We sell toys to large retail chains, and they reopen our prices every year. For next season we need a ready-to-fly camera quadcopter: a toy drone for beginners who want to film the garden and themselves. They will fly it indoors and outside in calm air, bump it into walls, land it hard in short grass and wear out its motors. It must therefore survive clumsy use and be repairable at home.

It is a cheap product. Cost matters in every choice, and parts used more than once should be the same part wherever they can be. The transmitter and charger exist already; the charger fits 7.4 V packs. The camera records 720p video to a removable card, and owners should be able to leave it at home. Lights must show that it is on. The choice of processes and suppliers is open.

| Need | Target or limit |
|---|---|
| Volume | 60,000 a year |
| Size ready to fly, to suit our carton | at most 380 x 380 x 90 mm |
| Flying mass with camera | at most 175 g |
| Supply | 7.4 V |
| Average power in flight | 24 W |
| Flight time | 0.1 h (6 minutes) |
| Rotor speed in hover, for low noise | 5,000 rpm |
| Lift at full throttle, 7.4 V | at least 1.5 times flying weight |
| Hard landing | 10 g, taken on any one foot |
| Flat wall | no blade may touch it |
| Battery and camera | removed by hand |
| Worn motor | replaced with a small screwdriver |
| Toy safety | EN 71-1 and EN 62115 |

## Design

**Slow rotors decide the weight**

I start with the hover speed, because it fixes more than the mass limit does. A two-blade rotor 135 mm across should give about 0.39 N at 5,000 rpm for 4.5 mN m of torque; that is my estimate, to be tested. Four of them lift 1.56 N, or 159 g. So 159 g is my real ceiling, not 175 g. With the same blade form thrust goes with the fourth power of diameter, so a 110 mm rotor would lift only 159 x (110/135)^4 = 70 g. The rotor stays at 135 mm.

Can a small motor turn it directly? A coreless 8.5 x 20 mm motor wound for 7.4 V runs at 52,000 rpm unloaded, so it gives 7.4 V / 5,445 rad/s = 1.36 mN m per ampere. Direct drive needs 4.5 / 1.36 = 3.3 A, and 3.3² x 1.6 ohm = 17 W of heat in each can. It would burn. Direct drive with rotors of half the diameter needs about 20,000 rpm and twice the hover power, which breaks both the speed and the 24 W target. So I gear down.

At 6 to 1 the motor sees 0.75 mN m in hover, which is 0.55 A, or about 0.7 A with gear and no-load losses. Copper heat falls to 0.7² x 1.6 = 0.8 W.

The pack is two lithium polymer cells, 0.36 Ah and 21 g. A 0.5 Ah pack would weigh about 29 g and take my 166 g sum, which is over the ceiling already, to 174 g.

**A motor that lies in the arm**

An upright motor with spur gears has the easier mesh, but it is 20 mm tall and the pod is only 13 mm deep. It would stand at least 7 mm out of the pod, open to knocks. I lay the motor along the arm and turn the corner with an 11-tooth nylon pinion under a 66-tooth acetal crown gear, module 0.3. Six vents over the motor and two outlets under it let the rotor's wash through.

The price is a mesh that depends on height. The pinion's tip radius is 2.04 mm and the crown's teeth reach down to 1.48 mm above its axis, so they overlap by 0.56 mm. The lower bearing is pressed to a shoulder in the lower shell, an E-clip stands on its inner ring, and the gear's hub stands on the clip. Lift carries the rotor up by the 0.1 mm end float until the hub pushes the upper bearing against its lip. That leaves 0.46 mm of overlap. Ribs under the gear's spokes stiffen its web. At the 10 mN m peak the tooth force is 10 / 10.25 = 1 N. A struck blade loads the teeth harder, by how much I have still to work out.

The steel shaft runs in two 2 x 5 x 2.5 mm ball bearings. Plain bushes would cost about 0.2 mN m of friction, so friction is not the argument. Wear is: a loose bush lets the shaft lean, and the mesh has only 0.1 mm of backlash. I accept eight bearings. The upper one slides in its pocket, so the shells part without pulling on it.

**Two shells, four equal arms**

At 60,000 a year every plastic piece is injection moulded. The body is two ABS shells with a 0.9 mm wall, parted along a seam that falls from 51 mm above the floor at the saucer to 43.5 mm at the pods, the height of the motor shafts. That puts each motor in an open bed: saddles, end stops and two clips in the lower shell, and a foam pad under the upper one. No lead is fixed to the upper shell. The mould needs slides for the battery mouth and the hinge holes.

Snaps could close the shells faster, but they would have to hold the mesh and still open for a motor change. I use 24 screws from below, two of them beside each mesh. Shells, guards, skids, boards, dome and camera all share one 1.4 x 5 mm screw, 50 in total. Four M1.6 screws hold the propellers.

The dome covers a clear polystyrene ring with eight light guides. Smoked rim windows and a small LED board in each arm do the rest of the lighting. The lamps behind the ring and the rim windows aren't in the model yet.

**What touches the wall and the ground**

Each polypropylene guard is a full ring, an eight-sided rod 3 mm thick on a 73.5 mm radius. The rod's inside face clears the blades by 72 - 67.5 = 4.5 mm. A rod spanning 89 degrees on the outer side would do for walls and save about 2.4 g a rotor, which would keep me under the ceiling at 156 g. But its open sides would be a weak spot for fingers. Blade edges 0.6 mm thick and flexible polypropylene soften a blow but don't keep a child's finger out, so I take the full rings and 166 g. The rod's middle is 67 mm above the floor, because the blade tips stand at 66 mm and rise a little under lift; at 61 mm they would pass over it. Two spokes carry the ring on the outer side, and a foot on the inner side is screwed to a pad on the arm. At 166 g the craft is still within the brief's 175 g, but it hovers faster. The model's blades still lack the steeper angle needed to bring that speed back down.

Two identical polypropylene skids carry the craft. Ten g on one foot is then 0.166 x 98 = 16 N. The leg's worst section sees about 190 N mm and 12 MPa, well under the material's yield of about 30 MPa. The pad levers on its outer edge and loads its screw with about 16 x 16 / 11 = 23 N. With 3.5 mm of thread in ABS I expect the screw to hold over 100 N.

**Battery, board and camera**

The pack slides in from the rear on two rails, behind a polypropylene door with a moulded spring latch. The main board lies over it. Two ears on the board bring the power switch and the camera's socket to windows in the belly. The switch is rated for only 0.3 A, so it controls a transistor and never the motor current.

A blocked motor would draw 7.4 / 1.6 = 4.6 A through a 2 A plug. The controller therefore limits each motor to 1.6 A. Four make 6.4 A, under the 8 A fuse and the 15 A battery connector. Motor and light leads run inside the arms, and no lead crosses a moving joint. A fork in the lower shell grips the battery leads.

The camera has its own ABS case, which slides onto the belly by four hooks. A sprung tongue of the bay's floor stands behind it; a fingertip presses the tongue up to free it. One keyed four-pole plug connects it.

**Order of assembly and repair**

Light covers and LED boards go into the lower shell first. Then come the lower bearings, the motors with their pinions, and the shafts, each with its upper bearing, gear and clip already on. The main board follows and the leads are plugged in. The upper shell arrives with windows, ring and dome fitted, drops over the shafts and is screwed from below. Guards, collars, propellers and caps go on top; skids and camera go underneath. The pack and its plugs go in, and the door closes the bay.

To change a motor, the owner pulls the caps, takes off the propellers and collars, removes the 24 shell screws and lifts the top. The rotor shaft then lifts out with its gear, and the motor unclips and unplugs from the board.

**Check against the brief**

- Volume: not shown. Moulding and a cold-headed shaft suit it, but mould cavities and the time for 54 x 60,000 = 3.24 million screws a year must be worked out.
- Size: met, 340 x 340 x 80 mm over guards and dome.
- Mass: not settled. The nominal figure is 157 g, but my piece-by-piece sum is 166 g, and I size loads and lift on that. It is only 5% under 175 g, and the main board's components and the lamps aren't drawn, so they must be weighed.
- Supply: met, 7.4 V.
- Power: to be tested. At 156 g hover would draw about 2.5 A, or 18.5 W; the full rings make it 18.5 x (166/156)^1.5 = 20 W, which leaves room for manoeuvres within the 24 W average.
- Flight time: to be tested. Six minutes at 24 W takes 2.4 Wh of the pack's 2.66 Wh. An aged pack will fall short. That stays open: the pack must grow, or the buyer must say whether six minutes from a new one will do.
- Hover speed: missed by 2% with full rings; 5,000 x √(166/159) = 5,110 rpm. The blades need a slightly steeper angle, to be found by a thrust test, and that costs torque.
- Lift: to be tested. About 6,500 rpm at 7.4 V gives 159 x 1.3² = 269 g, 1.6 times the weight, before the pack sags. The speed under sag needs a sum, as 1.5 times takes 5,000 x √(249/159) = 6,260 rpm.
- Hard landing: the skid and its screw hold by the sums above; the whole craft is to be drop tested.
- Flat wall: met at rest, where the guards stand 7.5 mm outside the blades. In a bump the guards bend, so that is to be tested, once I know what bump uses up the 4.5 mm between rod and blades.
- Battery and camera by hand: met. A thumb latch and a pull tab free the pack, a fingertip frees the camera, and its plug stands 9 mm below the belly.
- Lights: met by the four arm lights, 11 mA each, if the controller keeps them on with the power.
- Motor change: met, as the spare motor is sold with its pinion, leads and plug fitted, in one version for each turning direction, but 28 screws make it slow.
- Toy safety: to be tested, above all the rotors, which stay open from above and below even inside full rings, and a battery door that opens without a tool. Before release a test house must say whether the rotors need a grille and the door a screw. A screw would end removal by hand, so the buyer would have to give up that need for the battery.
- Cost: not costed. The 54 screws and eight bearings are where the yearly price talks will press first.

Long full-throttle climbs are the other risk. At 1.4 A each motor makes 1.4² x 1.6 = 3.1 W of heat, so its temperature needs a test too.

design.py (build123d, millimetres) builds the pieces and their assembly, and ends with product, the parts list, where each made piece names the folder of its shop programs. Its other words: bodies: what moves as one, the first standing still; joins: how the copies of a body hold; joints: a tree, each at 0 in the pose drawn; after: joints that move first; holds_by: the pair that keeps a setting, or hand, or load; stops: copies that meet at the end of a range; couples: gears, screws, belts and cables; cables: drawn only; order: each copy with the way it comes from, and how far; show: about six seconds of the product at work; limbs: a latch, tab or flap that bends as part of its piece; yearly: how many are made in a year; spec: the ratings, loads, sizes and flows of such a product; drives: what moves each axis; balances: it walks, flies, swims or balances; tolerances: datums, sizes and fits that matter, by piece. Part 1 of 3:

FILE: design.py
"""Camera quadcopter: a saucer with four arms, geared rotors, guards, skids and a clip-on camera. The nose is -y."""
import functools
import math
from bisect import bisect

from build123d import *


# ---- Layout. On an arm, x runs from the centre to the rotor. Heights are above the floor.
ARM = 134  # centre to rotor axis
ROTORS = {  # name: arm angle, hand (1 anticlockwise from above), angle of the blades
    "front left": (315, -1, 28),
    "rear left": (45, 1, 125),
    "rear right": (135, -1, 30),
    "front right": (225, 1, 164),
}
WALL = 0.9
CORNER_R, TIGHT_CORNER_R = 0.5, 0.3  # inside corners of the ABS mouldings: half a wall, and less where a boss crowds a wall
DRAFT, SHUT_OFF = 1, 3  # degrees; more where steel shuts on steel

# ---- Skin
SAUCER_R, SEAM_Z, POD_SEAM_Z, SEAM_LEVEL_R = 63, 51, 43.5, 118
POD_R = 13.6
UPPER_OPEN_Z, LOWER_OPEN_Z = 42, 53  # each body runs past the seam to this level, where it is opened
ARM_PLAN = [(31, 31), (37, 26), (44.5, 21.8), (52, 18.6), (61, 15.8), (74, 13.2), (88, 11.3), (100, 10.3), (110, 10), (118, 10.4), (125, 11.9), (130, 13.1)]
UPPER_LEAN, LOWER_LEAN = 17, 20  # flanks, from the vertical
DECK_ROUND, KEEL_ROUND = 1.5, 2.4  # where the flanks meet deck and keel
# Rows: distance from the centre, height on the arm's middle line, crown (fall at 10 mm to the side)
DECK = [(0, 68), (26, 68), (36, 67.3), (52, 63.2), (67, 57.7), (82, 53.7), (95, 51.2), (105, 50.1), (120, 49.5), (ARM, 49.5)]
DECK_CROWN = [(0, 0), (36, 0.05), (54, 0.5), (67, 0.8), (82, 1.4), (95, 1.7), (ARM, 1.6)]
KEEL = [(0, 40), (56, 40), (77, 39.5), (96, 38.4), (110, 38.2), (121, 37.9), (ARM, 36.5)]
KEEL_CROWN = [(0, 0), (38, 0), (55, 1.8), (66, 3), (80, 4), (100, 5.2), (116, 5.2), (ARM, 2.3)]
SKIN_GRID = [0, 5, 10, 15, 21, 28, 36, 45, 54, 63, 72, 81, 90, 99, 107, 114, 121, 128, ARM, 140, 146, 153]
SAUCER_TOP = [(SAUCER_R, 52.1), (53, 56), (38, 60.8)]
DISH, DISH_LEAN = [(62.6, 49.5), (38, 46.8)], 15  # underside of the saucer
TURRET = [(11.5, 46), (10.2, 49.9), (6.7, 49.9), (6.6, 53.4), (5.7, 55), (3.9, 56)]  # stepped boss on each pod; the last three points are its domed top
GUARD_SEAT_Z, TURRET_R, TURRET_TOP = TURRET[1][1], TURRET[2][0], TURRET[-1][1]
BADGE_X, BADGE_D, BADGE_Z = 120.3, 6.3, 49.8  # raised disc beside each boss
FLARE_SPAN = 116  # on its inner side the boss flares into the arm
VENTS_X, VENT_Y, VENT_L, VENT_W, VENT_ANGLE = (102.6, 108.7, 114.8), 3.6, 4.2, 1.5, 42
OUTLET_X, OUTLET_Y, OUTLET_L = 107, 2.8, 5.6  # the rotor's wash leaves under the motor
WINDOW_R, WINDOW_W, WINDOW_FROM, WINDOW_TO = 53, 4.2, 5, 15.6  # rim windows; degrees between the end centres
WINDOW_SPAN, WINDOW_FLANGE = 2 * WINDOW_TO + 6, 2.9  # their flange

# ---- Dome
DOME_R, DOME_TOP, DOME_EDGE_Z, DOME_SEAT_Z, DOME_PLAY = 35.6, 80, 67.6, 65.6, 0.4
PORTHOLES, PORTHOLE_R, PORTHOLE_W, PORTHOLE_H = 8, 30.6, 7.6, 6.2
RING_T = 0.9  # porthole ring
DOME_SCREW_R, DOME_SCREW_ANGLE = 29.4, 22.5

# ---- Screws: ST1.4 x 5 thread-forming throughout, M1.6 x 8 in the rotor shafts
SCREW_D, SCREW_L, PILOT_D, CLEAR_D, RECESS_D, BOSS_D = 1.4, 5, 1.1, 1.7, 3.1, 3.3
NECK_SCREW = (107, 6.9, 42.4)  # x, y on the arm, height of the head's seat
POD_SCREW = (122, 7.3, 42.2)  # closes the gearbox beside the mesh
ROOT_SCREW = (50, 9.5, 53.6)
SHELL_SCREWS = (POD_SCREW, NECK_SCREW, ROOT_SCREW)
GUARD_SCREW_R, GUARD_SCREW_Z, GUARD_SPIGOT_D, GUARD_SPIGOT_Z, GUARD_BOSS_D = 9.5, 52.3, 2.8, 51.1, 4.6

# ---- Drive
MOTOR_D, MOTOR_L, MOTOR_FACE, MOTOR_SHAFT_D = 8.5, 20, 121.4, 1  # 8520 coreless motor
SADDLES_X, MOTOR_CLIP_X, MOTOR_CLIP_W, MOTOR_CLIP_Z = (103, 118), 112.5, 2.6, 45.25
MOTOR_PAD, MOTOR_PAD_X, MOTOR_PAD_Z = (9, 3, 1.5), 107, 48.7  # foam that keeps the can from turning, squeezed by a third
MODULE, PINION_TEETH, CROWN_TEETH, SHIFT, BACKLASH = 0.3, 11, 66, 0.3, 0.1
RATIO = CROWN_TEETH / PINION_TEETH
PINION_L, PINION_X, PINION_BORE, PINION_MOUTH_D = 3, 122.2, 0.97, 1.5
PINION_TIP_R = MODULE * (PINION_TEETH / 2 + 1 + SHIFT)
CROWN_IN_R, CROWN_OUT_R, CROWN_TIP, CROWN_ROOT, CROWN_T = 9.4, 11.1, 1.48, 2.16, 0.9  # tip and root from the pinion's axis
CROWN_RIM_T, CROWN_BEVEL = 0.5, 1.4  # the back is bevelled to the rim, to clear the pod's shoulder
CROWN_HOLES, CROWN_RIB_T, CROWN_RIB_H, CROWN_RIB_FROM, CROWN_RIB_TO = 6, 0.8, 3.4, 1.5, 8.2  # a rib under each spoke keeps the web from bending out of mesh; it ends short of the pinion
BEARING_BORE, BEARING_D, BEARING_W = 2, 5, 2.5  # MR52ZZ
BEARINGS_Z, END_FLOAT = (38, 52.6), 0.1  # the rotor is drawn on its lower stop, with full backlash; lift raises it by the float
SEAT_D, SEAT_LIP_D, HOUSING_D, CRUSH = 5.1, 4.3, 6.9, 0.045  # crush ribs stand this far into what they grip
POCKET_D, SHANK_D, SHOULDER_Z = 5.04, 1.99, 55.25  # the upper bearing slides in its pocket, and the shank in both bearings
E_CLIP_D, E_CLIP_T, GROOVE_D, GROOVE_W = 4, 0.4, 1.5, 0.45  # DIN 6799 size 1.5, between the gear and the lower bearing
E_CLIP_Z = BEARINGS_Z[0] + BEARING_W
HEX_AF, HEX_Z, SHAFT_TOP, FLANGE_D, FLAT_X, FLAT_TOP = 3, 56.4, 62, 3.7, 0.7, 48.5
PROP_SCREW_D, PROP_SCREW_L, PROP_THREAD_L = 1.6, 8, 3.8

# ---- Propeller. Rows: radius, chord, leading edge ahead of the axis, blade angle, height, thickness
BLADE = [(2.6, 5, 2.6, 36, 61.3, 2.2), (9.8, 7.4, 5.5, 28, 61.3, 1.5), (17, 10, 7.9, 26, 61.6, 1.3), (24.2, 13.1, 9.2, 24, 62.1, 1.2), (31.4, 15.4, 9.5, 22, 62.6, 1.1),
         (38.6, 15.3, 8.8, 20, 63.2, 1), (45.8, 13.7, 7.5, 18, 63.9, 1), (53, 11.6, 6, 16, 64.6, 1), (60.2, 9.1, 4.3, 14, 65.3, 0.9), (68, 6, 2.2, 12, 66.1, 0.8)]
PROPELLER_R, TIP_ROUND = 67.5, (5.5, 4.4)  # half axes of the ellipse that rounds the tip
BLADE_CAMBER, BLADE_EDGE = 0.05, 0.6  # blunt edges
HUB_D, HUB_Z, HUB_TOP, SPIGOT_D, SPIGOT_TOP = 6.8, 57.3, 64.5, 3.7, 67
GATE_R, GATE_RELIEF_D = 2.2, 1.1  # the propeller is gated under its hub, off a corner of the hexagon; the stub stands free in a relief of the collar
CAP_D, CAP_H, COLLAR_D, COLLAR_T = 5.5, 7.4, 6.2, 0.8

# ---- Guard
GUARD_R, GUARD_Z, GUARD_ROD = 73.5, 67, 3  # a full ring, level with the tips of the spinning blades
GUARD_FOOT_X, GUARD_FOOT_D, GUARD_FOOT_Z, GUARD_FOOT_SCREW_Z = 58.8, 5.4, 62.2, 63.4  # its inner side is screwed to a pad on the arm
SPOKE_ROOT, SPOKE_ANGLE, SPOKE_W, SPOKE_T, SPOKE_BEND_R, SPOKE_RISE, SPOKE_DROOP = (8, 2.9), 31, 3.4, 2.4, 13, 55, 1.3
CLIP_R, CLIP_T, CLIP_SPAN, CLIP_BEVEL = 10.2, 2.6, 210, 0.7

# ---- Skid. Rows from the body to the middle of the runner: y, z, half width, half thickness
SKID = [(35, 35, 5.2, 1.9), (37.6, 27, 4.5, 2), (41.8, 14, 3.7, 2.1), (45.2, 6.2, 3.6, 2.1), (42.2, 3, 3.5, 2), (32.6, 2.5, 3.4, 1.9), (16, 3.6, 3.5, 1.7), (0, 4.4, 3.6, 1.6)]
SKID_SPLAY = [(-20, 78), (2, 51), (14, 40.4), (27, 34.4), (35, 31), (50, 27)]  # z, x of its middle
SKID_Y, SKID_TOP, SKID_PAD, SKID_SCREW_X, SKID_PEG_X, SKID_PEG_D = 35, 37.5, (13.6, 4.6, 3.9), 25.6, 34.4, 2
SKID_SCREW_Z = 36

# ---- Battery bay and door
BAY_W, BAY_FRONT, BAY_REAR, BAY_Z, BAY_LINTEL, BAY_MOUTH_W = 33.6, -15, 47, 31, 46.6, 31.6
PACK, PACK_Y, PACK_Z = (20, 45, 12), 15.5, 33.4  # two 602042 cells
PULL_TAB_W, PULL_TAB_T = 6, 0.2  # folded behind the door
RAIL_X, DETENT_H, PACK_PAD, PACK_PAD_Y = 4.4, 0.35, (10, 16, 2), 11  # the pad presses the pack onto its rails, behind the detents
GUIDE_X, GUIDE_T, GUIDE_Z, FLARE_Y, SHELF_X = 10.9, 0.8, 34.8, 34, 14.2  # the plugs lie on the guides and the shelves beside them
STOP_Y, STOP_Z, STAY_X, STAY_T = PACK_Y - PACK[1] / 2 - 0.7, PACK_Z + 5, 2.2, 0.6  # the pack's front stop, and two ribs that stay it against the bay's front wall
LEAD_IN_Y = BAY_REAR - 1.6  # where the rails' ramps and the guides' flares begin
HINGE_Y, HINGE_Z, HINGE_PIN_D, HINGE_PIN_L, HINGE_LUG_X, HINGE_LUG_R = 41, 28.8, 1.5, 14, 6.1, 2
HINGE_HOLE_D, HINGE_EYE_D = HINGE_PIN_D - 0.02, HINGE_PIN_D + 0.16  # tight in the lugs, free in the door
DOOR_Y, DOOR_T, DOOR_FOOT_Z, DOOR_ARM_W, DOOR_OPEN = 47.4, 1.2, 27.3, 3, 110
LATCH_W, LATCH_T, LATCH_Y, LATCH_Z, LATCH_R = 20.6, 1.5, 40.8, 44.1, 2.3  # the centre of the latch's two U springs, and their radius
LATCH_BARB, LATCH_TURN = 0.8, 10  # its depth behind the lintel, and the degrees that free it
THUMB_W, THUMB_T, THUMB_Y, THUMB_Z, THUMB_LEDGE = 9, 1.3, 50.6, 34.3, 3.6  # the tab that hangs outside the door
THUMB_WINDOW_W, THUMB_WINDOW_Z = 10.6, 31.2
SPRUE_HOLE_Y, SPRUE_HOLE_D = 1, 5  # in the bay's floor, where the sprue is drilled out
POWER_PLUG_X, POWER_PLUG_Y, BALANCE_Y = 12.9, 34.5, 33  # y of the face where plug and socket meet
XT30 = (5.2, 10.2, 10.7, 3.4, 6, 3, 5)  # on edge: width, height, lengths of socket, plug, nose and solder cups, pitch
POWER_LEAD_D, LEAD_GRIP, LEAD_PINCH = 1.5, (18.3, 3.5, 41.4), 0.2  # AWG 22; a fork pinches the power leads and takes the pull off their joints; the board shuts it
LEAD_BEND = 3.05  # radius of a lead's bends, in diameters

# ---- Boards
BOARD, BOARD_T, BOARD_Z, BOARD_HOLES = 42, 1, 46.8, 18
BOARD_SPAN, BOARD_EAR = 63, 13  # two ears carry the switch and the camera's socket out to where fingers reach
MOTOR_SOCKET, LIGHT_SOCKET, POWER_SWITCH, CAMERA_SOCKET = (17.6, 11.6), (18.2, 4.4), (27, 0), (-27, 0)
SWITCH, SWITCH_KNOB, SWITCH_TRAVEL = (4.4, 8.6, 4.7), (2, 2, 6), 2  # SS12D07 slide switch
SWITCH_PINS = [(0, 0.8), (2, 0.8), (-2, 0.8), (4.1, 1.5), (-4.1, 1.5)]  # place in the row, hole
KK_PITCH, KK_HOLE, KK_BASE, KK_WALL, KK_PLUG = 2.54, 1.19, (5.8, 10.2, 3.2), (1, 7.6, 11.7), (4.8, 10.6, 12.8)  # Molex KK 254, 4 poles
KK_PINS = [KK_PITCH * (k - 1.5) for k in range(4)]
BELLY_WINDOWS = [(POWER_SWITCH, (2.8, 5)), (CAMERA_SOCKET, (6.8, 11.6))]
# JST PH and Molex PicoBlade: pitch, length, width, height, hole, body's offset from the pins, mated height
PH, PICO = (2, 5.9, 4.5, 6, 0.75, 0.55, 8), (1.25, 4.25, 3.2, 4.2, 0.5, 0.45, 5.7)
POWER_PADS, POWER_PAD_D, AERIAL_PAD, AERIAL_PAD_D, BAROMETER = ((12.6, 18.4), (12.6, 14.8)), 1.2, (0, -19), 0.7, (7.4, 0)
AERIAL_L, AERIAL_RISE = 31, 4.5  # a quarter wave at 2.4 GHz
STRIP_X, STRIP, STRIP_Z, STRIP_SCREW, STRIP_PEG, STRIP_PADS, STRIP_PAD_D = 79, (33, 6, 0.8), 44.2, 13.6, -12.8, (-15.2, 1.3), 0.7
COVER_L, COVER_W, COVER_Z, COVER_T, COVER_PLAY = 18, 4.6, 39.1, 0.8, 0.3

# ---- Camera
CAMERA_PLAN = [(8.5, -33), (12, -29.5), (13.4, -23), (13.4, 7), (11.4, 9)]
CAMERA_ROOF = [(7.6, -22.5), (10.6, -21), (12.2, -18), (12.4, 7.2), (10.8, 8.8)]
CAMERA_ROUND, NOSE_SEAM_D = 0.4, 0.6  # the cheeks are rounded over this share of their facets; a seam runs up each side of the nose
CAMERA_Z, CAMERA_SPLIT, CAMERA_TOP, CAMERA_WALL = 18.8, 26.2, BAY_Z - 0.1, 1.2
LENS_Z, LENS_RING_D, LENS_HOLE_D, EYE_X, EYE_RISE, EYE_D = 22.7, 6.8, 3, 6.2, 0.3, 2.6
LEAD_Y, LEAD_Z, CAMERA_LEAD_D = -19.5, 23, 1
LEAD_NOTCH = (2 * (CAMERA_LEAD_D - LEAD_PINCH), 1.1)  # each pair of leads is pinched side by side in a notch, which a tongue of the lid closes
CAMERA_SCREW, MODULE_Z, MODULE_T = (8.2, -3, 22.6), 23.6, 0.8
HOOK_X, HOOKS_Y, HOOK_W, HOOK_T, HOOK_FOOT = 6.8, (-9.5, 4), 3, 1.2, 2  # slide clip
HOOK_PLACES = [(x, y) for y in HOOKS_Y for x in (HOOK_X, -HOOK_X)]
HOOK_Z = BAY_Z + WALL + 0.15  # underside of the hooks' feet
CATCH_W, CATCH_T, CATCH_TIP, CATCH_ROOT, CATCH_PAD_Y = 5.4, 1.7, 9, 25, 17  # a tongue of the bay's floor stands behind the camera until it is pressed up
CARD, CARD_Y, CARD_Z = (11, 15, 0.8), 1.6, 24.8  # microSD

ON_BASE = (Align.CENTER, Align.CENTER, Align.MIN)
UNDER_TOP = (Align.CENTER, Align.CENTER, Align.MAX)
ARM_PLACES = [Rot(0, 0, arm) for arm, _, _ in ROTORS.values()]
ROTOR_PLACES = [place * Pos(ARM, 0) for place in ARM_PLACES]
FIRST_ARM = ARM_PLACES[1]  # each shell's arm is modelled here, and repeated
FIRST_POD = FIRST_ARM * Pos(ARM, 0)
ALONG_X = Rot(0, 90, 0)


def tan(degrees):
    return math.tan(math.radians(degrees))


def polar(r, degrees):
    return r * math.cos(math.radians(degrees)), r * math.sin(math.radians(degrees))


def pair(x, y):
    return [(x, y), (-x, y)]


def corners(x, y):
    return [(x, -y), (x, y), (-x, y), (-x, -y)]


def on_arms(*spots):
    """The same spots on all four arms."""
    return [place * Pos(*spot) for place in ARM_PLACES for spot in spots]


def on_first_arm(*spots):
    return [FIRST_ARM * Pos(*spot) for spot in spots]


def both_sides(spot):
    return (spot[0], spot[1]), (spot[0], -spot[1])


def pin(d, tip, root, draft=DRAFT):
    """A round boss or core pin on the z axis: d across at its tip, growing by the draft toward its root."""
    length, plane = abs(root - tip), Plane((0, 0, tip), z_dir=(0, 0, root - tip))
    return Solid.make_cone(d / 2, d / 2 + length * tan(draft), length, plane) if draft else Solid.make_cylinder(d / 2, length, plane)


def rib(length, width, tip, root, draft=DRAFT):
    """A rib or block on the z axis: length x width at its tip, growing by the draft toward its root."""
    grow, way = abs(root - tip) * tan(draft), math.copysign(1, root - tip)
    plane = Plane((-length / 2, way * width / 2, tip), x_dir=(1, 0, 0), z_dir=(0, -way, 0))
    return Solid.make_wedge(length, abs(root - tip), width, -grow, -grow, length + grow, width + grow, plane)


def oblong(length, width, tip, root, draft=DRAFT):
    """The same with round ends."""
    grow = 2 * abs(root - tip) * tan(draft)
    with BuildPart(mode=Mode.PRIVATE) as part:
        with BuildSketch(Plane.XY.offset(root)):
            SlotOverall(length + grow, width + grow)
        extrude(amount=tip - root, taper=draft)
    return part.part


def round_tipped(shape, radius):
    """A pin or block with its lowest edges rounded."""
    return shape.solid().fillet(radius, shape.edges().group_by(Axis.Z)[0])


def turned(points, arc=360):
    """A profile of (radius, height) points, turned about z."""
    return Solid.revolve(Face(Wire.make_polygon([(r, 0, z) for r, z in points])), arc, Axis.Z)


def ribbed_bore(d, gripped, start, end):
    """The room in a bore from its mouth at start: six crush ribs, with a lead-in, grip a part of the diameter given."""
    crest, rib_r, way = gripped / 2 - CRUSH, 0.35, math.copysign(1, end - start)
    with BuildPart(mode=Mode.PRIVATE) as room:
        add(pin(d, start, end, 0))
        with PolarLocations(crest + rib_r, 6, 30):
            add(pin(2 * rib_r, start, end, 0), mode=Mode.SUBTRACT)
        add(turned([(0, start - 0.1 * way), (d / 2 + 0.3, start - 0.1 * way), (crest - 0.1, start + 0.5 * way), (0, start + 0.5 * way)]))
    return room.part


def creases(shape, sense):
    """A shape's sharp edges: its inside corners (sense -1) or its outside corners (1)."""
    sides, found = {}, ShapeList()
    for face in shape.faces():
        for edge in face.edges():
            sides.setdefault(edge, []).append(face)
    for edge, faces in sides.items():
        first, second = (face.normal_at(edge @ 0.5) for face in (faces[0], faces[-1]))
        if sense * first.get_signed_angle(second, edge % 0.5) > 20:
            found.append(edge)
    return found


def from_centre(edge):
    """How far an edge's middle lies from the craft's axis."""
    return math.hypot((edge @ 0.5).X, (edge @ 0.5).Y)


def hollowed(body, room, end):
    """The wall between a body and the room in it, both of which end on one level: their lowest (end 0) or their highest (-1)."""
    outer, inner = (shape.faces().filter_by(Plane.XY).sort_by(Axis.Z)[end] for shape in (body, room))
    return Solid(Shell([*(body.faces() - [outer]), *(room.faces() - [inner]), *(outer - inner).faces()]))


def blend(rows, x):
    """The value at x of a smooth curve through rows of (x, value), level at both ends."""
    x = min(max(x, rows[0][0]), rows[-1][0] - 1e-9)
    rates = [(b[1] - a[1]) / (b[0] - a[0]) for a, b in zip(rows, rows[1:])]
    slopes = [0, *(2 * p * q / (p + q) if p * q > 0 else 0 for p, q in zip(rates, rates[1:])), 0]
    k = bisect([row[0] for row in rows], x) - 1
    step = rows[k + 1][0] - rows[k][0]
    t = (x - rows[k][0]) / step
    return (1 - t) ** 2 * ((1 + 2 * t) * rows[k][1] + t * step * slopes[k]) + t * t * ((3 - 2 * t) * rows[k + 1][1] + (t - 1) * step * slopes[k + 1])


# ================================================================ Skin of the body
def seam_height(r):
    return POD_SEAM_Z + (SEAM_Z - POD_SEAM_Z) * min(max((SEAM_LEVEL_R - r) / (SEAM_LEVEL_R - SAUCER_R - 1), 0), 1) ** 2


def under_seam(lift=0.0):
    """All that lies below the seam between the shells."""
    fall = [(r, seam_height(r) + lift) for r in (SAUCER_R + 1, (SAUCER_R + SEAM_LEVEL_R) / 2, SEAM_LEVEL_R)]
    with BuildPart(mode=Mode.PRIVATE) as part:
        with BuildSketch(Plane.XZ):
            with BuildLine():
                ThreePointArc(*fall)
                Polyline(fall[2], (2 * ARM, POD_SEAM_Z + lift), (2 * ARM, -20), (0, -20), (0, SEAM_Z + lift), fall[0])
            make_face()
        revolve(axis=Axis.Z)
    return part.part.rotate(Axis.Z, 11)


def cross_outline(z, lean, inset):
    """The outline of the four arms at height z, for flanks that lean in from the seam."""
    plan = ARM_PLAN + [(ARM + x, y) for x, y in (polar(POD_R, a) for a in (90, 67.5, 45, 22.5, 0))]
    ways = [Vector(1, -1).normalized(), Vector(0, -1)]
    runs = [0.0]
    for a, b in zip(plan, plan[1:]):
        runs.append(runs[-1] + math.dist(a, b))
    seam = Edge.make_spline([Vector(p) for p in plan], ways, parameters=runs, scale=False)
    points = []
    for spot in plan:
        way = seam.tangent_at(Vector(spot))
        inward = (z - seam_height(math.hypot(*spot))) * tan(lean) + inset / math.cos(math.radians(lean))
        points.append(Vector(*spot, z) + Vector(way.Y, -way.X) * inward)
    half = Edge.make_spline(points, ways, parameters=runs, scale=False)
    return Wire([edge.rotate(Axis.Z, 90 * k) for k in range(4) for edge in (half, half.mirror(Plane.XZ))])


def cross(middle, crown, side, lean, radius, far, inset):
    """The four arms as one solid: leaning flanks, closed above (side 1) or below (-1) by one crowned face."""
    def height(x, y):
        r = math.hypot(x, y)
        aside = (x * y / max(r, 1)) ** 2 + max(r - ARM, 0) ** 2
        return blend(middle, r) - side * blend(crown, r) * 6 * math.tanh(aside / 600)

    def inner(x, y):
        slope = math.hypot(height(x + 0.5, y) - height(x - 0.5, y), height(x, y + 0.5) - height(x, y - 0.5))
        return height(x, y) - side * inset * math.hypot(1, slope)

    steps = [-v for v in SKIN_GRID[:0:-1]] + SKIN_GRID
    face = Shell.make_loft([Wire([Edge.make_spline([Vector(x, y, inner(x, y)) for y in steps], parameters=steps)]) for x in steps]).face()
    flanks = Solid.make_loft([cross_outline(z, side * lean, inset) for z in far], ruled=True)
    arms = (flanks & Solid.extrude(face, (0, 0, -side * 45))).solid()
    crowned = arms.faces().filter_by(GeomType.PLANE, reverse=True).sort_by(SortBy.AREA)[-1]
    return arms.fillet(radius - inset, crowned.edges()).rotate(Axis.Z, 45)


def saucer_top(inset):
    """The saucer's upper face as three points of an arc."""
    return [(r - inset * 0.35, z - inset * 0.94) for r, z in SAUCER_TOP]


@functools.cache
def upper_skin(inset):
    """The solid upper body, or what is left of it inset from its faces. It runs on below the seam."""
    edge, middle, inner = saucer_top(inset)
    edge = (SAUCER_R - inset, edge[1] + inset * 0.28)
    turret = [(TURRET[0][0] - inset, TURRET[0][1] - inset * 0.2), *((r - inset * a, z - inset * b) for (r, z), (a, b) in zip(TURRET[1:], ((0.55, 1), (1, 1), (1, 0.3), (0.7, 0.7), (0.7, 1))))]
    with BuildPart(mode=Mode.PRIVATE) as boss:
        with BuildSketch(Plane.XZ):
            with BuildLine():
                ThreePointArc(*turret[-3:])
                Polyline(turret[-1], (0, turret[-1][1]), (0, turret[0][1]), *turret[:-2])
            make_face()
            fillet(vertices().sort_by_distance((*turret[2], 0))[0], CORNER_R + inset)
            if inset == WALL:
                fillet(vertices().sort_by_distance((*turret[1], 0))[0], CORNER_R)
        revolve(axis=Axis.Z)
    with BuildPart(mode=Mode.PRIVATE) as skin:
        with BuildSketch(Plane.XZ):
            with BuildLine():
                ThreePointArc(edge, middle, inner)
                Polyline(inner, (0, inner[1]), (0, UPPER_OPEN_Z), (edge[0] + 0.24, UPPER_OPEN_Z), edge)
            make_face()
            if inset == WALL:
                fillet(vertices().sort_by_distance((*edge, 0))[0], CORNER_R)
        revolve(axis=Axis.Z)
        add(cross(DECK, DECK_CROWN, 1, UPPER_LEAN, DECK_ROUND, (UPPER_OPEN_Z, 69), inset))
        with Locations(*ROTOR_PLACES):
            add(boss.part.rotate(Axis.Z, 100))
        add(round_tipped(pin(2 * (DOME_R + DOME_PLAY + inset), DOME_SEAT_Z - inset, DOME_TOP), CORNER_R), mode=Mode.SUBTRACT)
    return skin.part


@functools.cache
def lower_body(inset):
    """The solid lower body with the skid posts, or what is left of it inset from its faces. It runs on above the seam."""
    rim, middle = [(r - inset, z + inset) for r, z in DISH]
    with BuildPart(mode=Mode.PRIVATE) as body:
        with BuildSketch(Plane.XZ):
            Polygon((0, middle[1]), middle, rim, (rim[0] + (LOWER_OPEN_Z - rim[1]) * tan(DISH_LEAN), LOWER_OPEN_Z), (0, LOWER_OPEN_Z), align=None)
            if inset == WALL:
                fillet(vertices().sort_by_distance((*rim, 0))[0], CORNER_R)
        revolve(axis=Axis.Z)
        add(cross(KEEL, KEEL_CROWN, -1, LOWER_LEAN, KEEL_ROUND, (LOWER_OPEN_Z, 35), inset))
        with Locations(*corners((SKID_SCREW_X + SKID_PEG_X) / 2, SKID_Y)):
            add(oblong(SKID_PAD[0] + 0.6 - 2 * inset, SKID_PAD[1] + 0.8 - 2 * inset, SKID_TOP + inset, 45))
    return body.part


def bay_block(inset):
    return Pos(0, (BAY_FRONT + BAY_REAR) / 2) * rib(BAY_W - 2 * inset, BAY_REAR - BAY_FRONT - 2 * inset, BAY_Z + inset, SEAM_Z - 1)


def lower_skin(inset):
    """The same with the battery bay, whose corners are round but for those at the door."""
    with BuildPart(mode=Mode.PRIVATE) as skin:
        add(bay_block(inset))
        fillet(edges() - faces().sort_by(Axis.Y)[-1].edges() - faces().sort_by(Axis.Z)[-1].edges(), CORNER_R + WALL - inset)
        add(lower_body(inset))
    return skin.part


def other_arms():
    """All that lies beyond the saucer on the three arms that repeat the first."""
    block = FIRST_ARM * Pos(SAUCER_R, 0) * Solid.make_box(ARM, SAUCER_R, DOME_TOP, Plane((0, -SAUCER_R / 2, 0)))
    return [block.rotate(Axis.Z, angle) for angle in (90, 180, 270)]


def with_four_arms(shell):
    """A shell with its first arm repeated round the saucer."""
    along_x = FIRST_ARM.inverse() * shell
    arm = along_x.split(Plane.YZ.offset(SAUCER_R))
    return FIRST_ARM * along_x.fuse(*(arm.rotate(Axis.Z, angle, transform=True) for angle in (90, 180, 270)), glue=True, tol=0.01)


def window_slots(grow=0.0):
    """The two rim windows between one pair of arms, in plan."""
    with BuildSketch(mode=Mode.PRIVATE) as slots:
        for start in (WINDOW_FROM, -WINDOW_TO):
            with BuildLine(mode=Mode.PRIVATE) as line:
                CenterArc((0, 0), WINDOW_R, start, WINDOW_TO - WINDOW_FROM)
            SlotArc(line.edge(), WINDOW_W + 2 * grow)
    return slots.sketch


# ================================================================ Shells
def make_upper_shell():
    neck_z, root_z = seam_height(NECK_SCREW[0]) + 0.1, ROOT_SCREW[2] + 1
    pod_z, mouth_z, lip_z = POD_SEAM_Z + 0.1, BEARINGS_Z[1] - 0.3, BEARINGS_Z[1] + BEARING_W + END_FLOAT
    with BuildPart() as room:
        add(upper_skin(WALL))
        fillet([edge for edge in creases(room.part, -1) if from_centre(edge) < ARM / 2], CORNER_R + WALL)  # behind the creases between saucer and arms
        with Locations(*on_arms(*both_sides(ROOT_SCREW))):
            add(pin(BOSS_D, root_z, DOME_SEAT_Z), mode=Mode.SUBTRACT)
        with Locations(*on_first_arm(*both_sides(POD_SCREW))):
            add(pin(BOSS_D - 0.2, pod_z, SEAM_Z), mode=Mode.SUBTRACT)
        with Locations(FIRST_POD):  # bearing housing
            add(pin(HOUSING_D, mouth_z, TURRET_TOP), mode=Mode.SUBTRACT)
        fillet(creases(room.part, 1).filter_by_position(Axis.Z, POD_SEAM_Z, DOME_TOP), CORNER_R)
        with Locations(*on_first_arm(*both_sides(NECK_SCREW))):
            add(pin(BOSS_D - 0.2, neck_z, SEAM_Z), mode=Mode.SUBTRACT)
        with Locations(*on_first_arm((ARM + GUARD_SCREW_R, 0))):
            add(pin(BOSS_D, GUARD_SCREW_Z - SCREW_L - 0.1, SEAM_Z), mode=Mode.SUBTRACT)
        fillet(creases(room.part, 1).filter_by_position(Axis.Z, POD_SEAM_Z, DOME_TOP), TIGHT_CORNER_R)
        with Locations(*on_first_arm((MOTOR_PAD_X, 0))):  # landing for the motor's pad
            add(rib(*MOTOR_PAD[:2], MOTOR_PAD_Z, SEAM_Z + 1), mode=Mode.SUBTRACT)
        with Locations(*on_arms((GUARD_FOOT_X, 0))):  # bosses under the pads for the guards' feet
            add(pin(BOSS_D, GUARD_FOOT_SCREW_Z - SCREW_L - 0.1, GUARD_FOOT_Z), mode=Mode.SUBTRACT)
    with BuildPart() as body:
        add(upper_skin(0))
        fillet(creases(body.part, -1), CORNER_R)
        with Locations(FIRST_POD * Rot(0, 0, 180 - FLARE_SPAN / 2)):  # flare behind the boss
            add(turned([(6, 49.4), (9.8, 49.4), (6.3, 53.7), (6, 53.7)], FLARE_SPAN))
        with Locations(*on_first_arm((BADGE_X, 0))):
            add(pin(BADGE_D, BADGE_Z, BADGE_Z - 1.8, 0))
        with Locations(*on_first_arm((ARM + GUARD_SCREW_R, 0))):  # a pillar under the whole of the guard's boss takes a knock from above
            add([pin(GUARD_BOSS_D, GUARD_SEAT_Z, 46.4), pin(GUARD_SPIGOT_D, GUARD_SPIGOT_Z, 47.6)])
        with Locations(*on_arms((GUARD_FOOT_X, 0))):  # level pads for the guards' feet
            add(pin(GUARD_FOOT_D, GUARD_FOOT_Z, 58))
    with BuildPart() as shell:
        add(hollowed(body.part, room.part, 0))
        add(other_arms(), mode=Mode.SUBTRACT)
        add(under_seam(), mode=Mode.SUBTRACT)
        # The floor under the dome is a spider, with the stub of the sprue in its middle
        with BuildSketch(Plane.XY.offset(DOME_SEAT_Z - 2)):
            Circle(DOME_R - 2.4)
            Circle(6, mode=Mode.SUBTRACT)
            for angle in (DOME_SCREW_ANGLE, DOME_SCREW_ANGLE + 90):
                Rectangle(2 * DOME_R, 7, rotation=angle, mode=Mode.SUBTRACT)
        extrude(amount=3, mode=Mode.SUBTRACT)
        add(pin(4, blend(DECK, DOME_R) + 0.2, DOME_SEAT_Z - 0.5))
        with Locations((0, 0, DOME_SEAT_Z)), PolarLocations(DOME_SCREW_R, 4, DOME_SCREW_ANGLE):
            Cylinder(CLEAR_D / 2, 2.4, mode=Mode.SUBTRACT)
        # Rim windows and motor vents
        with BuildSketch(Plane.XY.offset(SEAM_Z + 2)):
            with PolarLocations(0, 4):
                add(window_slots())
        extrude(amount=5, mode=Mode.SUBTRACT)
        with BuildSketch(Plane.XY.offset(48)):
            with Locations(*[FIRST_ARM * Pos(x, s * VENT_Y) * Rot(0, 0, s * VENT_ANGLE) for x in VENTS_X for s in (1, -1)]):
                SlotOverall(VENT_L, VENT_W)
        extrude(amount=4, mode=Mode.SUBTRACT)
        # Bearing seats and pilot holes
        with Locations(FIRST_POD):
            add(turned([(0, mouth_z - 0.1), (POCKET_D / 2 + 0.4, mouth_z - 0.1), (POCKET_D / 2, mouth_z + 0.4), (POCKET_D / 2, lip_z), (SEAT_LIP_D / 2, lip_z), (SEAT_LIP_D / 2, HUB_Z), (0, HUB_Z)]), mode=Mode.SUBTRACT)
        for spot, mouth, places in zip(SHELL_SCREWS, (pod_z, neck_z, root_z), (on_first_arm, on_first_arm, on_arms)):
            with Locations(*places(*both_sides(spot))):
                add(pin(PILOT_D, spot[2] + SCREW_L + 0.6, mouth - 0.1, 0.5), mode=Mode.SUBTRACT)
        with Locations(*on_first_arm((ARM + GUARD_SCREW_R, 0))):
            add(pin(PILOT_D, 46.9, GUARD_SCREW_Z, 0.5), mode=Mode.SUBTRACT)
        with Locations(*on_arms((GUARD_FOOT_X, 0))):
            add(pin(PILOT_D, GUARD_FOOT_SCREW_Z - SCREW_L - 0.4, GUARD_FOOT_SCREW_Z, 0.5), mode=Mode.SUBTRACT)
        add(with_four_arms(shell.part.solid()), mode=Mode.REPLACE)
    return shell.part


def clip_windows(top, places):
    """The openings through which the barbs of the motor clips are moulded; they also vent the motors."""
    return [place * rib(MOTOR_CLIP_W + 0.6, 1, top, 36, SHUT_OFF) for place in places(*both_sides((MOTOR_CLIP_X, MOTOR_D / 2 - 0.45)))]


def bay_room():
    """The room in the battery bay: guides that flare to the mouth, rails with a ramp and a detent, and the battery's front stop with its stays."""
    floor, front, rear = BAY_Z + WALL, PACK_Y - PACK[1] / 2 + 1, PACK_Y + PACK[1] / 2 + 0.1
    inner, outer, flare_end = GUIDE_X - GUIDE_T / 2, GUIDE_X + GUIDE_T / 2, LEAD_IN_Y - 0.4
    with BuildPart(mode=Mode.PRIVATE) as room:
        add(bay_block(WALL))
        with BuildSketch(Plane.XY.offset(BAY_Z)):
            Polygon((inner, front), (outer, front), (outer, FLARE_Y - 0.2), (BAY_W / 2, flare_end - 0.2), (BAY_W / 2 - GUIDE_T, flare_end), (inner, FLARE_Y), align=None)
            with Locations((SHELF_X, FLARE_Y - 3.4)):
                Rectangle(GUIDE_T, 20)
            mirror(about=Plane.YZ)
        extrude(amount=GUIDE_Z - BAY_Z, mode=Mode.SUBTRACT)
        with BuildSketch(Plane.YZ):
            Polygon((front, BAY_Z), (LEAD_IN_Y, BAY_Z), (LEAD_IN_Y, floor - 0.05), (rear + 1.5, PACK_Z + DETENT_H), (rear + 0.5, PACK_Z + DETENT_H), (rear, PACK_Z), (front, PACK_Z), align=None)
        rail = extrude(amount=WALL / 2, both=True, mode=Mode.PRIVATE)
        with Locations(*pair(RAIL_X, 0)):
            add(rail, mode=Mode.SUBTRACT)
        with Locations((0, STOP_Y)):
            add(rib(8, 0.8, STOP_Z, BAY_Z), mode=Mode.SUBTRACT)
        with Locations(*pair(STAY_X, (BAY_FRONT + STOP_Y) / 2)):
            add(rib(STAY_T, STOP_Y - BAY_FRONT, STOP_Z, BAY_Z), mode=Mode.SUBTRACT)
        sharp = creases(room.part, 1)
        upright = sharp.filter_by_position(Axis.Y, BAY_FRONT, BAY_FRONT + WALL).filter_by_position(Axis.Z, GUIDE_Z, BOARD_Z)
        fillet(sharp.group_by(Axis.Z)[0].filter_by_position(Axis.Y, BAY_FRONT, flare_end + 0.6) + upright, CORNER_R)
        with Locations(*pair(GUIDE_X, front + 8.5)):
            add(rib(GUIDE_T - 0.2, 16, PACK_Z + 5, GUIDE_Z - 0.1), mode=Mode.SUBTRACT)
    return room.part


def make_lower_shell():
    floor, neck_z, root_z = BAY_Z + WALL, seam_height(NECK_SCREW[0]) + 0.05, ROOT_SCREW[2] + 1
    pod_tabs = [FIRST_POD * Rot(0, 0, a) * Pos(POD_R - WALL - 0.76, 0) for a in (-80, 0, 80)]
    with BuildPart() as room:
        add(lower_body(WALL))
        fillet(creases(room.part, -1).filter_by_position(Axis.Z, POD_SEAM_Z, LOWER_OPEN_Z), CORNER_R + WALL)  # behind the creases between dish and arms
        # Bosses for the shell's screws and the skids' screws and pegs
        for spot, top in ((POD_SCREW, POD_SEAM_Z + 0.05), (NECK_SCREW, neck_z)):
            with Locations(*on_first_arm(*both_sides(spot))):
                add(pin(RECESS_D + 1.5, top, 38), mode=Mode.SUBTRACT)
        with Locations(*on_arms(*both_sides(ROOT_SCREW))):
            add(pin(RECESS_D + 2.2, root_z + 1, 39, 0.6), mode=Mode.SUBTRACT)
        with Locations(*corners(SKID_SCREW_X, SKID_Y), *corners(SKID_PEG_X, SKID_Y)):
            add(pin(4, SKID_SCREW_Z + SCREW_L + 1.5, SKID_TOP), mode=Mode.SUBTRACT)
        # Motor saddles and end stops, bearing housings
        saddle, stop = oblong(MOTOR_D + 3, 0.9, POD_SEAM_Z + 1.5, 37), oblong(6, 0.9, POD_SEAM_Z - 2.5, 37)
        for shape, places in ((saddle, SADDLES_X), (stop, (MOTOR_FACE + 0.55, MOTOR_FACE - MOTOR_L - 0.75))):
            with Locations(*on_first_arm(*[(x, 0) for x in places])):
                add(shape.rotate(Axis.Z, 90), mode=Mode.SUBTRACT)
        with Locations(FIRST_POD):
            add(pin(HOUSING_D, BEARINGS_Z[0] + BEARING_W + 0.3, 36), mode=Mode.SUBTRACT)
        # Seats of the light covers, posts for the LED boards and the main board, and the fork for the battery's leads
        with Locations(*on_first_arm((STRIP_X, 0))):
            add(oblong(COVER_L + 2, COVER_W + 2, STRIP_Z - COVER_T, 38), mode=Mode.SUBTRACT)
        with Locations(*on_first_arm((STRIP_X + STRIP_SCREW, 0), (STRIP_X + STRIP_PEG, 0))):
            add(pin(BOSS_D - 0.3, STRIP_Z, 38), mode=Mode.SUBTRACT)
        with Locations(*corners(BOARD_HOLES, BOARD_HOLES)):
            add(pin(BOSS_D, BOARD_Z, 39), mode=Mode.SUBTRACT)
        with Locations(LEAD_GRIP[:2]):
            add(rib(3.9, 4, BOARD_Z - 0.8, 39), mode=Mode.SUBTRACT)
        fillet([edge for edge in creases(room.part, 1) if min(end.Z for end in edge.vertices()) < POD_SEAM_Z], CORNER_R)  # the roots of all of these
        with Locations(LEAD_GRIP[:2]):
            add(rib(POWER_LEAD_D - LEAD_PINCH, 6, LEAD_GRIP[2], BOARD_Z, 0.6))
        with Locations(*on_first_arm((STRIP_X + STRIP_PEG, 0))):
            add(pin(1.4, STRIP_Z + 1.6, STRIP_Z - 1), mode=Mode.SUBTRACT)
        with Locations(*on_first_arm(*both_sides((MOTOR_CLIP_X, MOTOR_D / 2 + 0.5)))):
            add(rib(MOTOR_CLIP_W, 0.8, POD_SEAM_Z, 38, SHUT_OFF), mode=Mode.SUBTRACT)
        with Locations(*[place * Pos(0.25, 0) for place in pod_tabs]):
            add(rib(2, 2.6, POD_SEAM_Z, 37), mode=Mode.SUBTRACT)
        add(bay_room())
    with BuildPart() as body:
        add(lower_skin(0))
        fillet(creases(body.part, -1), CORNER_R)
        # Hinge lugs, each with a gusset that spreads the door's leverage over the floor
        with BuildSketch(Plane.YZ):
            with Locations((HINGE_Y, HINGE_Z)):
                Circle(HINGE_LUG_R)
                top = floor - 0.4 - HINGE_Z
                Polygon((-15, top), (-0.6, 0.1 - HINGE_LUG_R), (HINGE_LUG_R - 0.05, 0), (HINGE_LUG_R + 0.4, top), align=None)
        lug = extrude(amount=2, both=True, mode=Mode.PRIVATE) & Pos(0, HINGE_Y) * rib(1.9, 40, HINGE_Z - HINGE_LUG_R - 0.1, floor, 0.7)
        with Locations(*pair(HINGE_LUG_X, 0)):
            add(lug)
        fillet(creases(body.part, -1).filter_by(Plane.XY).filter_by_position(Axis.Z, BAY_Z - 0.1, BAY_Z + 0.1), TIGHT_CORNER_R)
    with BuildPart() as shell:
        add(hollowed(body.part, room.part, -1))
        add(other_arms(), mode=Mode.SUBTRACT)
        add(pin(2.5 * ARM, POD_SEAM_Z - 1, DOME_TOP, 0) - under_seam(), mode=Mode.SUBTRACT)
        with Locations(*on_arms(*both_sides(ROOT_SCREW))):
            add(pin(RECESS_D + 2.2, root_z + 1, SEAM_Z - 1, 0.6))
        with Locations(*pod_tabs):  # tabs that centre the upper shell on each pod
            add(rib(0.8, 2, POD_SEAM_Z + 1.1, POD_SEAM_Z - 0.1, 12))
        with Locations(Pos(0, HINGE_Y, HINGE_Z) * ALONG_X):
            Cylinder(HINGE_HOLE_D / 2, HINGE_PIN_L + 2, mode=Mode.SUBTRACT)
        # The camera's catch: a thick tongue between two slits, with a ribbed pad
        under = floor - CATCH_T
        with BuildSketch(Plane.XY.offset(BAY_Z - 1)):
            with Locations((0, CATCH_ROOT)):
                Rectangle(CATCH_W + 2, CATCH_ROOT - CATCH_TIP + 1, align=(Align.CENTER, Align.MAX))
                Rectangle(CATCH_W, CATCH_ROOT - CATCH_TIP, align=(Align.CENTER, Align.MAX), mode=Mode.SUBTRACT)
        extrude(amount=WALL + 1.1, mode=Mode.SUBTRACT)
        with BuildSketch(Plane.YZ):
            Polygon((CATCH_TIP, under), (CATCH_ROOT + 2, under), (CATCH_ROOT + 8, BAY_Z), (CATCH_ROOT + 8, BAY_Z + 0.3), (CATCH_TIP, BAY_Z + 0.3), align=None)
            with Locations((CATCH_PAD_Y, under + 0.1)), GridLocations(1.6, 1, 3, 1):
                Circle(0.5)
        extrude(amount=CATCH_W / 2, both=True)
        # Sprue hole and mouth of the bay, slots for the camera's hooks, windows for its plug and for the switch
        with Locations((0, SPRUE_HOLE_Y, BAY_Z)):
            Cylinder(SPRUE_HOLE_D / 2, 3, mode=Mode.SUBTRACT)
        with Locations((0, BAY_REAR, (floor + BAY_LINTEL) / 2)):
            Box(BAY_MOUTH_W, 3, BAY_LINTEL - floor, mode=Mode.SUBTRACT)
        with Locations(*[(x, y + (HOOK_FOOT + 0.4) / 2, BAY_Z) for x, y in HOOK_PLACES]):
            Box(HOOK_W + 0.4, HOOK_T + HOOK_FOOT + 0.5, 3, mode=Mode.SUBTRACT)
        for spot, size in BELLY_WINDOWS:
            with Locations((*spot, KEEL[0][1])):
                Box(*size, 3, mode=Mode.SUBTRACT)
        # Air outlets, windows for the lights and under the motor clips, the motors' beds
        with BuildSketch(Plane.XY.offset(37)):
            with Locations(*on_first_arm(*both_sides((OUTLET_X, OUTLET_Y)))):
                SlotOverall(OUTLET_L, VENT_W)
        extrude(amount=4, mode=Mode.SUBTRACT)
        with Locations(*on_first_arm((STRIP_X, 0))):
            add(oblong(COVER_L, COVER_W, 37, STRIP_Z), mode=Mode.SUBTRACT)
        add(clip_windows(POD_SEAM_Z + 1, on_first_arm), mode=Mode.SUBTRACT)
        with BuildSketch(Plane.YZ.offset(MOTOR_FACE - MOTOR_L)):
            with Locations((0, POD_SEAM_Z)):
                Circle(MOTOR_D / 2)
                Rectangle(MOTOR_D, 3, align=(Align.CENTER, Align.MIN))
        bed = extrude(amount=MOTOR_L, mode=Mode.PRIVATE)
        with Locations(FIRST_ARM):
            add(bed, mode=Mode.SUBTRACT)
        with BuildSketch(Plane.YZ.offset(MOTOR_CLIP_X)):  # barbs of the motor clips
            with Locations((MOTOR_D / 2, MOTOR_CLIP_Z)):
                Polygon((0.1, -1.75), (0.9, -1.75), (0.85, 1), (0.35, 1), (-0.35, 0.25), (-0.35, 0), (0.12, -0.45), align=None)
            mirror(about=Plane.YZ)
        barbs = extrude(amount=MOTOR_CLIP_W / 2, both=True, mode=Mode.PRIVATE)
        with Locations(FIRST_ARM):
            add(barbs)
        # Bearing seats and screw holes
        with Locations(FIRST_POD):
            low = BEARINGS_Z[0]
            add(ribbed_bore(SEAT_D, BEARING_D, low + BEARING_W + 0.3, low) + pin(SEAT_LIP_D, low - 0.4, low + 1, 0), mode=Mode.SUBTRACT)
        for spot, places in zip(SHELL_SCREWS, (on_first_arm, on_first_arm, on_arms)):
            with Locations(*places(*both_sides(spot))):
                add(pin(RECESS_D, spot[2], 36, 0.6) + pin(CLEAR_D, spot[2] + 1.9, spot[2] - 0.5, 0), mode=Mode.SUBTRACT)
        with Locations(*corners(SKID_SCREW_X, SKID_Y)):
            add(pin(PILOT_D, SKID_SCREW_Z + SCREW_L + 0.6, 36, 0.5), mode=Mode.SUBTRACT)
        with Locations(*corners(SKID_PEG_X, SKID_Y)):
            add(pin(SKID_PEG_D + 0.2, SKID_TOP + 3, 36), mode=Mode.SUBTRACT)
        with Locations(*on_arms(*both_sides(ROOT_SCREW))):
            add(pin(BOSS_D + 0.4, root_z, root_z + 1.1, 5), mode=Mode.SUBTRACT)
        with Locations(*on_first_arm((STRIP_X + STRIP_SCREW, 0))):
            add(pin(PILOT_D, STRIP_Z + STRIP[2] - SCREW_L - 0.6, STRIP_Z + 0.1, 0.5), mode=Mode.SUBTRACT)
        with Locations(*corners(BOARD_HOLES, BOARD_HOLES)):
            add(pin(PILOT_D, BOARD_Z + BOARD_T - SCREW_L - 1, BOARD_Z + 0.1, 0.5), mode=Mode.SUBTRACT)
        add(with_four_arms(shell.part.solid()), mode=Mode.REPLACE)
    return shell.part


# ================================================================ Dome and windows
def dome_body(inset, base):
    """The solid dome down to base, inset from its faces."""
    rise = DOME_TOP - DOME_EDGE_Z
    ball = (DOME_R ** 2 + rise ** 2) / (2 * rise) - inset
    on_ball = [(r, DOME_TOP - inset - ball + math.sqrt(ball ** 2 - r ** 2)) for r in (0, DOME_R / 2, DOME_R - inset - 0.05)]
    with BuildPart(mode=Mode.PRIVATE) as part:
        with BuildSketch(Plane.XZ):
            with BuildLine():
                ThreePointArc(*on_ball)
                Polyline(on_ball[2], (DOME_R - inset, base), (0, base), on_ball[0])
            make_face()
        revolve(axis=Axis.Z)
    return part.part.rotate(Axis.Z, 11)


def porthole(grow, low=DOME_SEAT_Z, high=DOME_TOP - 3):
    """One porthole as an upright oval, which is round on the slope of the dome."""
    ovals = [Plane((PORTHOLE_R, 0, z)) * Wire.make_ellipse(PORTHOLE_H / 2 + more, PORTHOLE_W / 2 + more) for z in (low, high) for more in [grow - (z - 70.5) * tan(2 * DRAFT)]]
    return Solid.make_loft(ovals, ruled=True)


def make_dome():
    ring_top = DOME_SEAT_Z + RING_T
    with BuildPart() as room:
        add(dome_body(WALL, DOME_SEAT_Z - 1))
        with PolarLocations(DOME_SCREW_R, 4, DOME_SCREW_ANGLE):
            add(pin(BOSS_D, ring_top, DOME_TOP), mode=Mode.SUBTRACT)
    with BuildPart() as dome:
        add(dome_body(0, DOME_SEAT_Z + 0.15))
        add(room.part, mode=Mode.SUBTRACT)
        with PolarLocations(0, PORTHOLES):
            add(porthole(0), mode=Mode.SUBTRACT)
        with PolarLocations(DOME_SCREW_R, 4, DOME_SCREW_ANGLE):
            add(pin(PILOT_D, DOME_SEAT_Z - WALL + SCREW_L + 0.6, ring_top - 0.1, 0.5), mode=Mode.SUBTRACT)
    return dome.part


def porthole_lens(inset, low):
    """A hollow light guide's outside or inside: the oval, closed by a bulge that stands just proud of the dome."""
    return porthole(-0.25 - inset, low) & Pos(PORTHOLE_R - 6.2, 0, 61.7) * Rot(90, 0, 90) * Solid.make_sphere(11.9 - inset)


def make_porthole_ring():
    with BuildPart() as ring:
        with BuildSketch(Plane.XY.offset(DOME_SEAT_Z)):
            Circle(DOME_R - 1.3)
            Circle(DOME_R - 2.6, mode=Mode.SUBTRACT)
            with PolarLocations(DOME_SCREW_R + 1.2, 4, DOME_SCREW_ANGLE):
                SlotOverall(6.6, 4.2)
            with PolarLocations(DOME_SCREW_R, 4, DOME_SCREW_ANGLE):
                Circle(CLEAR_D / 2, mode=Mode.SUBTRACT)
        extrude(amount=RING_T)
        with PolarLocations(0, PORTHOLES):
            add(porthole_lens(0, DOME_SEAT_Z))
            add(porthole_lens(RING_T, DOME_SEAT_Z - 1), mode=Mode.SUBTRACT)
    return ring.part

def saucer_layer(top, bottom, inner, outer, span):
    """A sector of the saucer between two depths under its upper face."""
    with BuildPart(mode=Mode.PRIVATE) as part:
        with BuildSketch(Plane.XZ):
            with BuildLine():
                upper, lower = ThreePointArc(*saucer_top(top)), ThreePointArc(*saucer_top(bottom))
                Line(upper @ 0, lower @ 0)
                Line(upper @ 1, lower @ 1)
            make_face()
            with Locations(((inner + outer) / 2, SEAM_Z)):
                Rectangle(outer - inner, 40, mode=Mode.INTERSECT)
            chamfer([vertices().sort_by(Axis.Y)[k] for k in (0, -1)], 0.3)
        revolve(axis=Axis.Z, revolution_arc=span)
    return part.part.rotate(Axis.Z, -span / 2)


def make_rim_window():
    with BuildPart() as window:
        with BuildSketch(Plane.XY.offset(SEAM_Z)):
            add(window_slots(-0.2))
        extrude(amount=9)
        add(saucer_layer(0.15, WALL + 0.4, WINDOW_R - 5, WINDOW_R + 5, 60), mode=Mode.INTERSECT)
        add(saucer_layer(WALL + 0.04, WALL + 0.84, WINDOW_R - WINDOW_FLANGE, WINDOW_R + WINDOW_FLANGE, WINDOW_SPAN))
    return window.part


def make_light_cover():
    depth = STRIP_Z - COVER_Z
    with BuildPart() as cover:
        add(oblong(COVER_L - COVER_PLAY, COVER_W - COVER_PLAY, -depth, -0.1))
        fillet(cover.edges().group_by(Axis.Z)[0], 1.2)
        with BuildSketch():
            SlotOverall(COVER_L + 2, COVER_W + 2)
        extrude(amount=-COVER_T)
        add(oblong(COVER_L - COVER_PLAY - 2 * COVER_T, COVER_W - COVER_PLAY - 2 * COVER_T, COVER_T + 0.1 - depth, 0.1), mode=Mode.SUBTRACT)
    return cover.part


def door_draft(width, draft):
    """An upright slab that is widest at the door's inner face, and narrows by the draft to both sides of it."""
    reach = 12
    side = [(width / 2 - abs(dy) * tan(draft), DOOR_Y + dy, 0) for dy in (-reach, 0, reach)]
    return Solid.extrude(Face(Wire.make_polygon(side + [(-x, y, z) for x, y, z in side[::-1]])), (0, 0, SEAM_Z))


def thumb_window():
    """The room behind the thumb tab: through the door and between the latch's springs."""
    top = LATCH_Z + LATCH_R - LATCH_T + 0.15
    ends = [[(x * (THUMB_WINDOW_W / 2 + back * tan(SHUT_OFF)), DOOR_Y - back, z) for x, up in corners(1, 1) for z in [top + back * tan(0.6) if up > 0 else THUMB_WINDOW_Z - back * tan(SHUT_OFF)]]
            for back in (DOOR_Y - THUMB_Y, DOOR_Y - LATCH_Y + LATCH_R + 1)]
    return Solid.make_loft([Wire.make_polygon(end) for end in ends], ruled=True)


def make_battery_door():
    arm_r, heel, heel_r = BAY_Z - 0.2 - HINGE_Z, 3.5, 1
    low, leg = DOOR_FOOT_Z, LATCH_Z + LATCH_R
    catch, face = BAY_REAR - WALL + 0.1, THUMB_Y + THUMB_T
    with BuildPart() as door:
        with BuildSketch(Plane.XZ.offset(-DOOR_Y)):
            with Locations((0, (BAY_Z + BAY_LINTEL + 0.6) / 2)):
                RectangleRounded(BAY_W, BAY_LINTEL + 0.6 - BAY_Z, 1.5)
            with Locations((0, (low + BAY_Z + 1) / 2)):
                Trapezoid(BAY_W - 8, BAY_Z + 1 - low, 45, rotation=180)
            with Locations((0, LATCH_Z - LATCH_R + LATCH_T)):
                Rectangle(LATCH_W + 2, 6, align=(Align.CENTER, Align.MIN), mode=Mode.SUBTRACT)
            with Locations(*pair(11, 36.4)), GridLocations(4, 1, 2, 1):
                SlotOverall(6, 1.3, rotation=90, mode=Mode.SUBTRACT)
        extrude(amount=-DOOR_T)
        # Hinge arms, each with a heel that meets the bay's floor when the door is open
        with BuildSketch(Plane.YZ.offset(HINGE_LUG_X - 1.2 - DOOR_ARM_W)):
            with Locations((HINGE_Y, HINGE_Z)):
                Circle(arm_r - 0.1)
                Polygon((0.15 - arm_r, 0), (0.02 - heel_r, -heel), (0, -heel), (0, 0), align=None)
                Polygon((0, 0.1 - arm_r), (DOOR_Y - HINGE_Y, low - HINGE_Z), (DOOR_Y - HINGE_Y, arm_r), (0, arm_r - 0.1), align=None)
            with Locations((HINGE_Y, HINGE_Z - heel / 2)):
                SlotCenterToCenter(heel, 2 * heel_r, rotation=90)
            with Locations((HINGE_Y, HINGE_Z)):
                Circle(HINGE_EYE_D / 2, mode=Mode.SUBTRACT)
        arm = extrude(amount=DOOR_ARM_W, mode=Mode.PRIVATE) & door_draft(DOOR_ARM_W, DRAFT).translate((HINGE_LUG_X - 1.2 - DOOR_ARM_W / 2, 0, 0))
        add([arm, arm.mirror(Plane.YZ)])
        # Spring latch: a U at each side of the window; their free legs join in a plate that carries the barb and the thumb tab
        with BuildSketch(Plane.YZ):
            with BuildLine():
                inside, root = LATCH_R - LATCH_T, LATCH_Z - LATCH_R
                ThreePointArc((LATCH_Y, leg), (LATCH_Y - LATCH_R, LATCH_Z), (LATCH_Y, root))
                Polyline((LATCH_Y, root), (DOOR_Y - 1, root - 0.1), (DOOR_Y, root - 1), (DOOR_Y, root + LATCH_T), (LATCH_Y, root + LATCH_T + 0.1))
                ThreePointArc((LATCH_Y, root + LATCH_T + 0.1), (LATCH_Y - inside + 0.05, LATCH_Z), (LATCH_Y, leg - LATCH_T - 0.1))
                Polyline((LATCH_Y, leg - LATCH_T - 0.1), (DOOR_Y + DOOR_T, leg - LATCH_T), (DOOR_Y + DOOR_T, leg + 0.02), (catch, leg + 0.06), (LATCH_Y, leg))
            make_face()
        add(extrude(amount=LATCH_W / 2, both=True, mode=Mode.PRIVATE) & door_draft(LATCH_W, SHUT_OFF))
        with BuildSketch(Plane.YZ):
            Polygon((catch - 2.4, leg - 0.2), (catch, leg - 0.2), (catch, BAY_LINTEL + LATCH_BARB), (catch - 0.4, BAY_LINTEL + LATCH_BARB), align=None)
            Polygon((DOOR_Y + DOOR_T, leg + 0.02), (DOOR_Y + DOOR_T, leg - LATCH_T), (THUMB_Y, leg - LATCH_T), (THUMB_Y, THUMB_Z), (face + THUMB_LEDGE, THUMB_Z + 0.1),
                    (face + THUMB_LEDGE, THUMB_Z + THUMB_T), (face, THUMB_Z + THUMB_T + 0.1), (face, leg - 0.6), (face - 0.6, leg - 0.03), align=None)
            with Locations((face - 0.1, 40)), GridLocations(1, 1.8, 1, 3):
                Circle(0.5)
        add(extrude(amount=THUMB_W / 2, both=True, mode=Mode.PRIVATE) & door_draft(THUMB_W, DRAFT))
        add(thumb_window(), mode=Mode.SUBTRACT)
    return door.part


# ================================================================ Rotor
def blade_middle(row, s):
    """The point (y, z) on a blade section's camber line; s runs from -1 at the trailing edge to 1 at the leading edge."""
    _, chord, lead, angle, z, _ = row
    y = (lead - chord * (1 - s) / 2) * math.cos(math.radians(angle))
    return y, z + y * tan(angle) + BLADE_CAMBER * chord * (0.6 - s * s)


def blade_section(row):
    spots = [(*blade_middle(row, s), (BLADE_EDGE + (row[5] - BLADE_EDGE) * (1 - s * s) * (1 + 0.3 * s)) / 2) for s in (-1, -0.5, 0, 0.5, 1)]
    back, face = ([Vector(row[0], y, z + side * half) for y, z, half in spots] for side in (1, -1))
    return Wire([Edge.make_spline(back, parameters=range(5)), Edge.make_line(back[-1], face[-1]), Edge.make_spline(face[::-1], parameters=range(5)), Edge.make_line(face[0], back[0])])
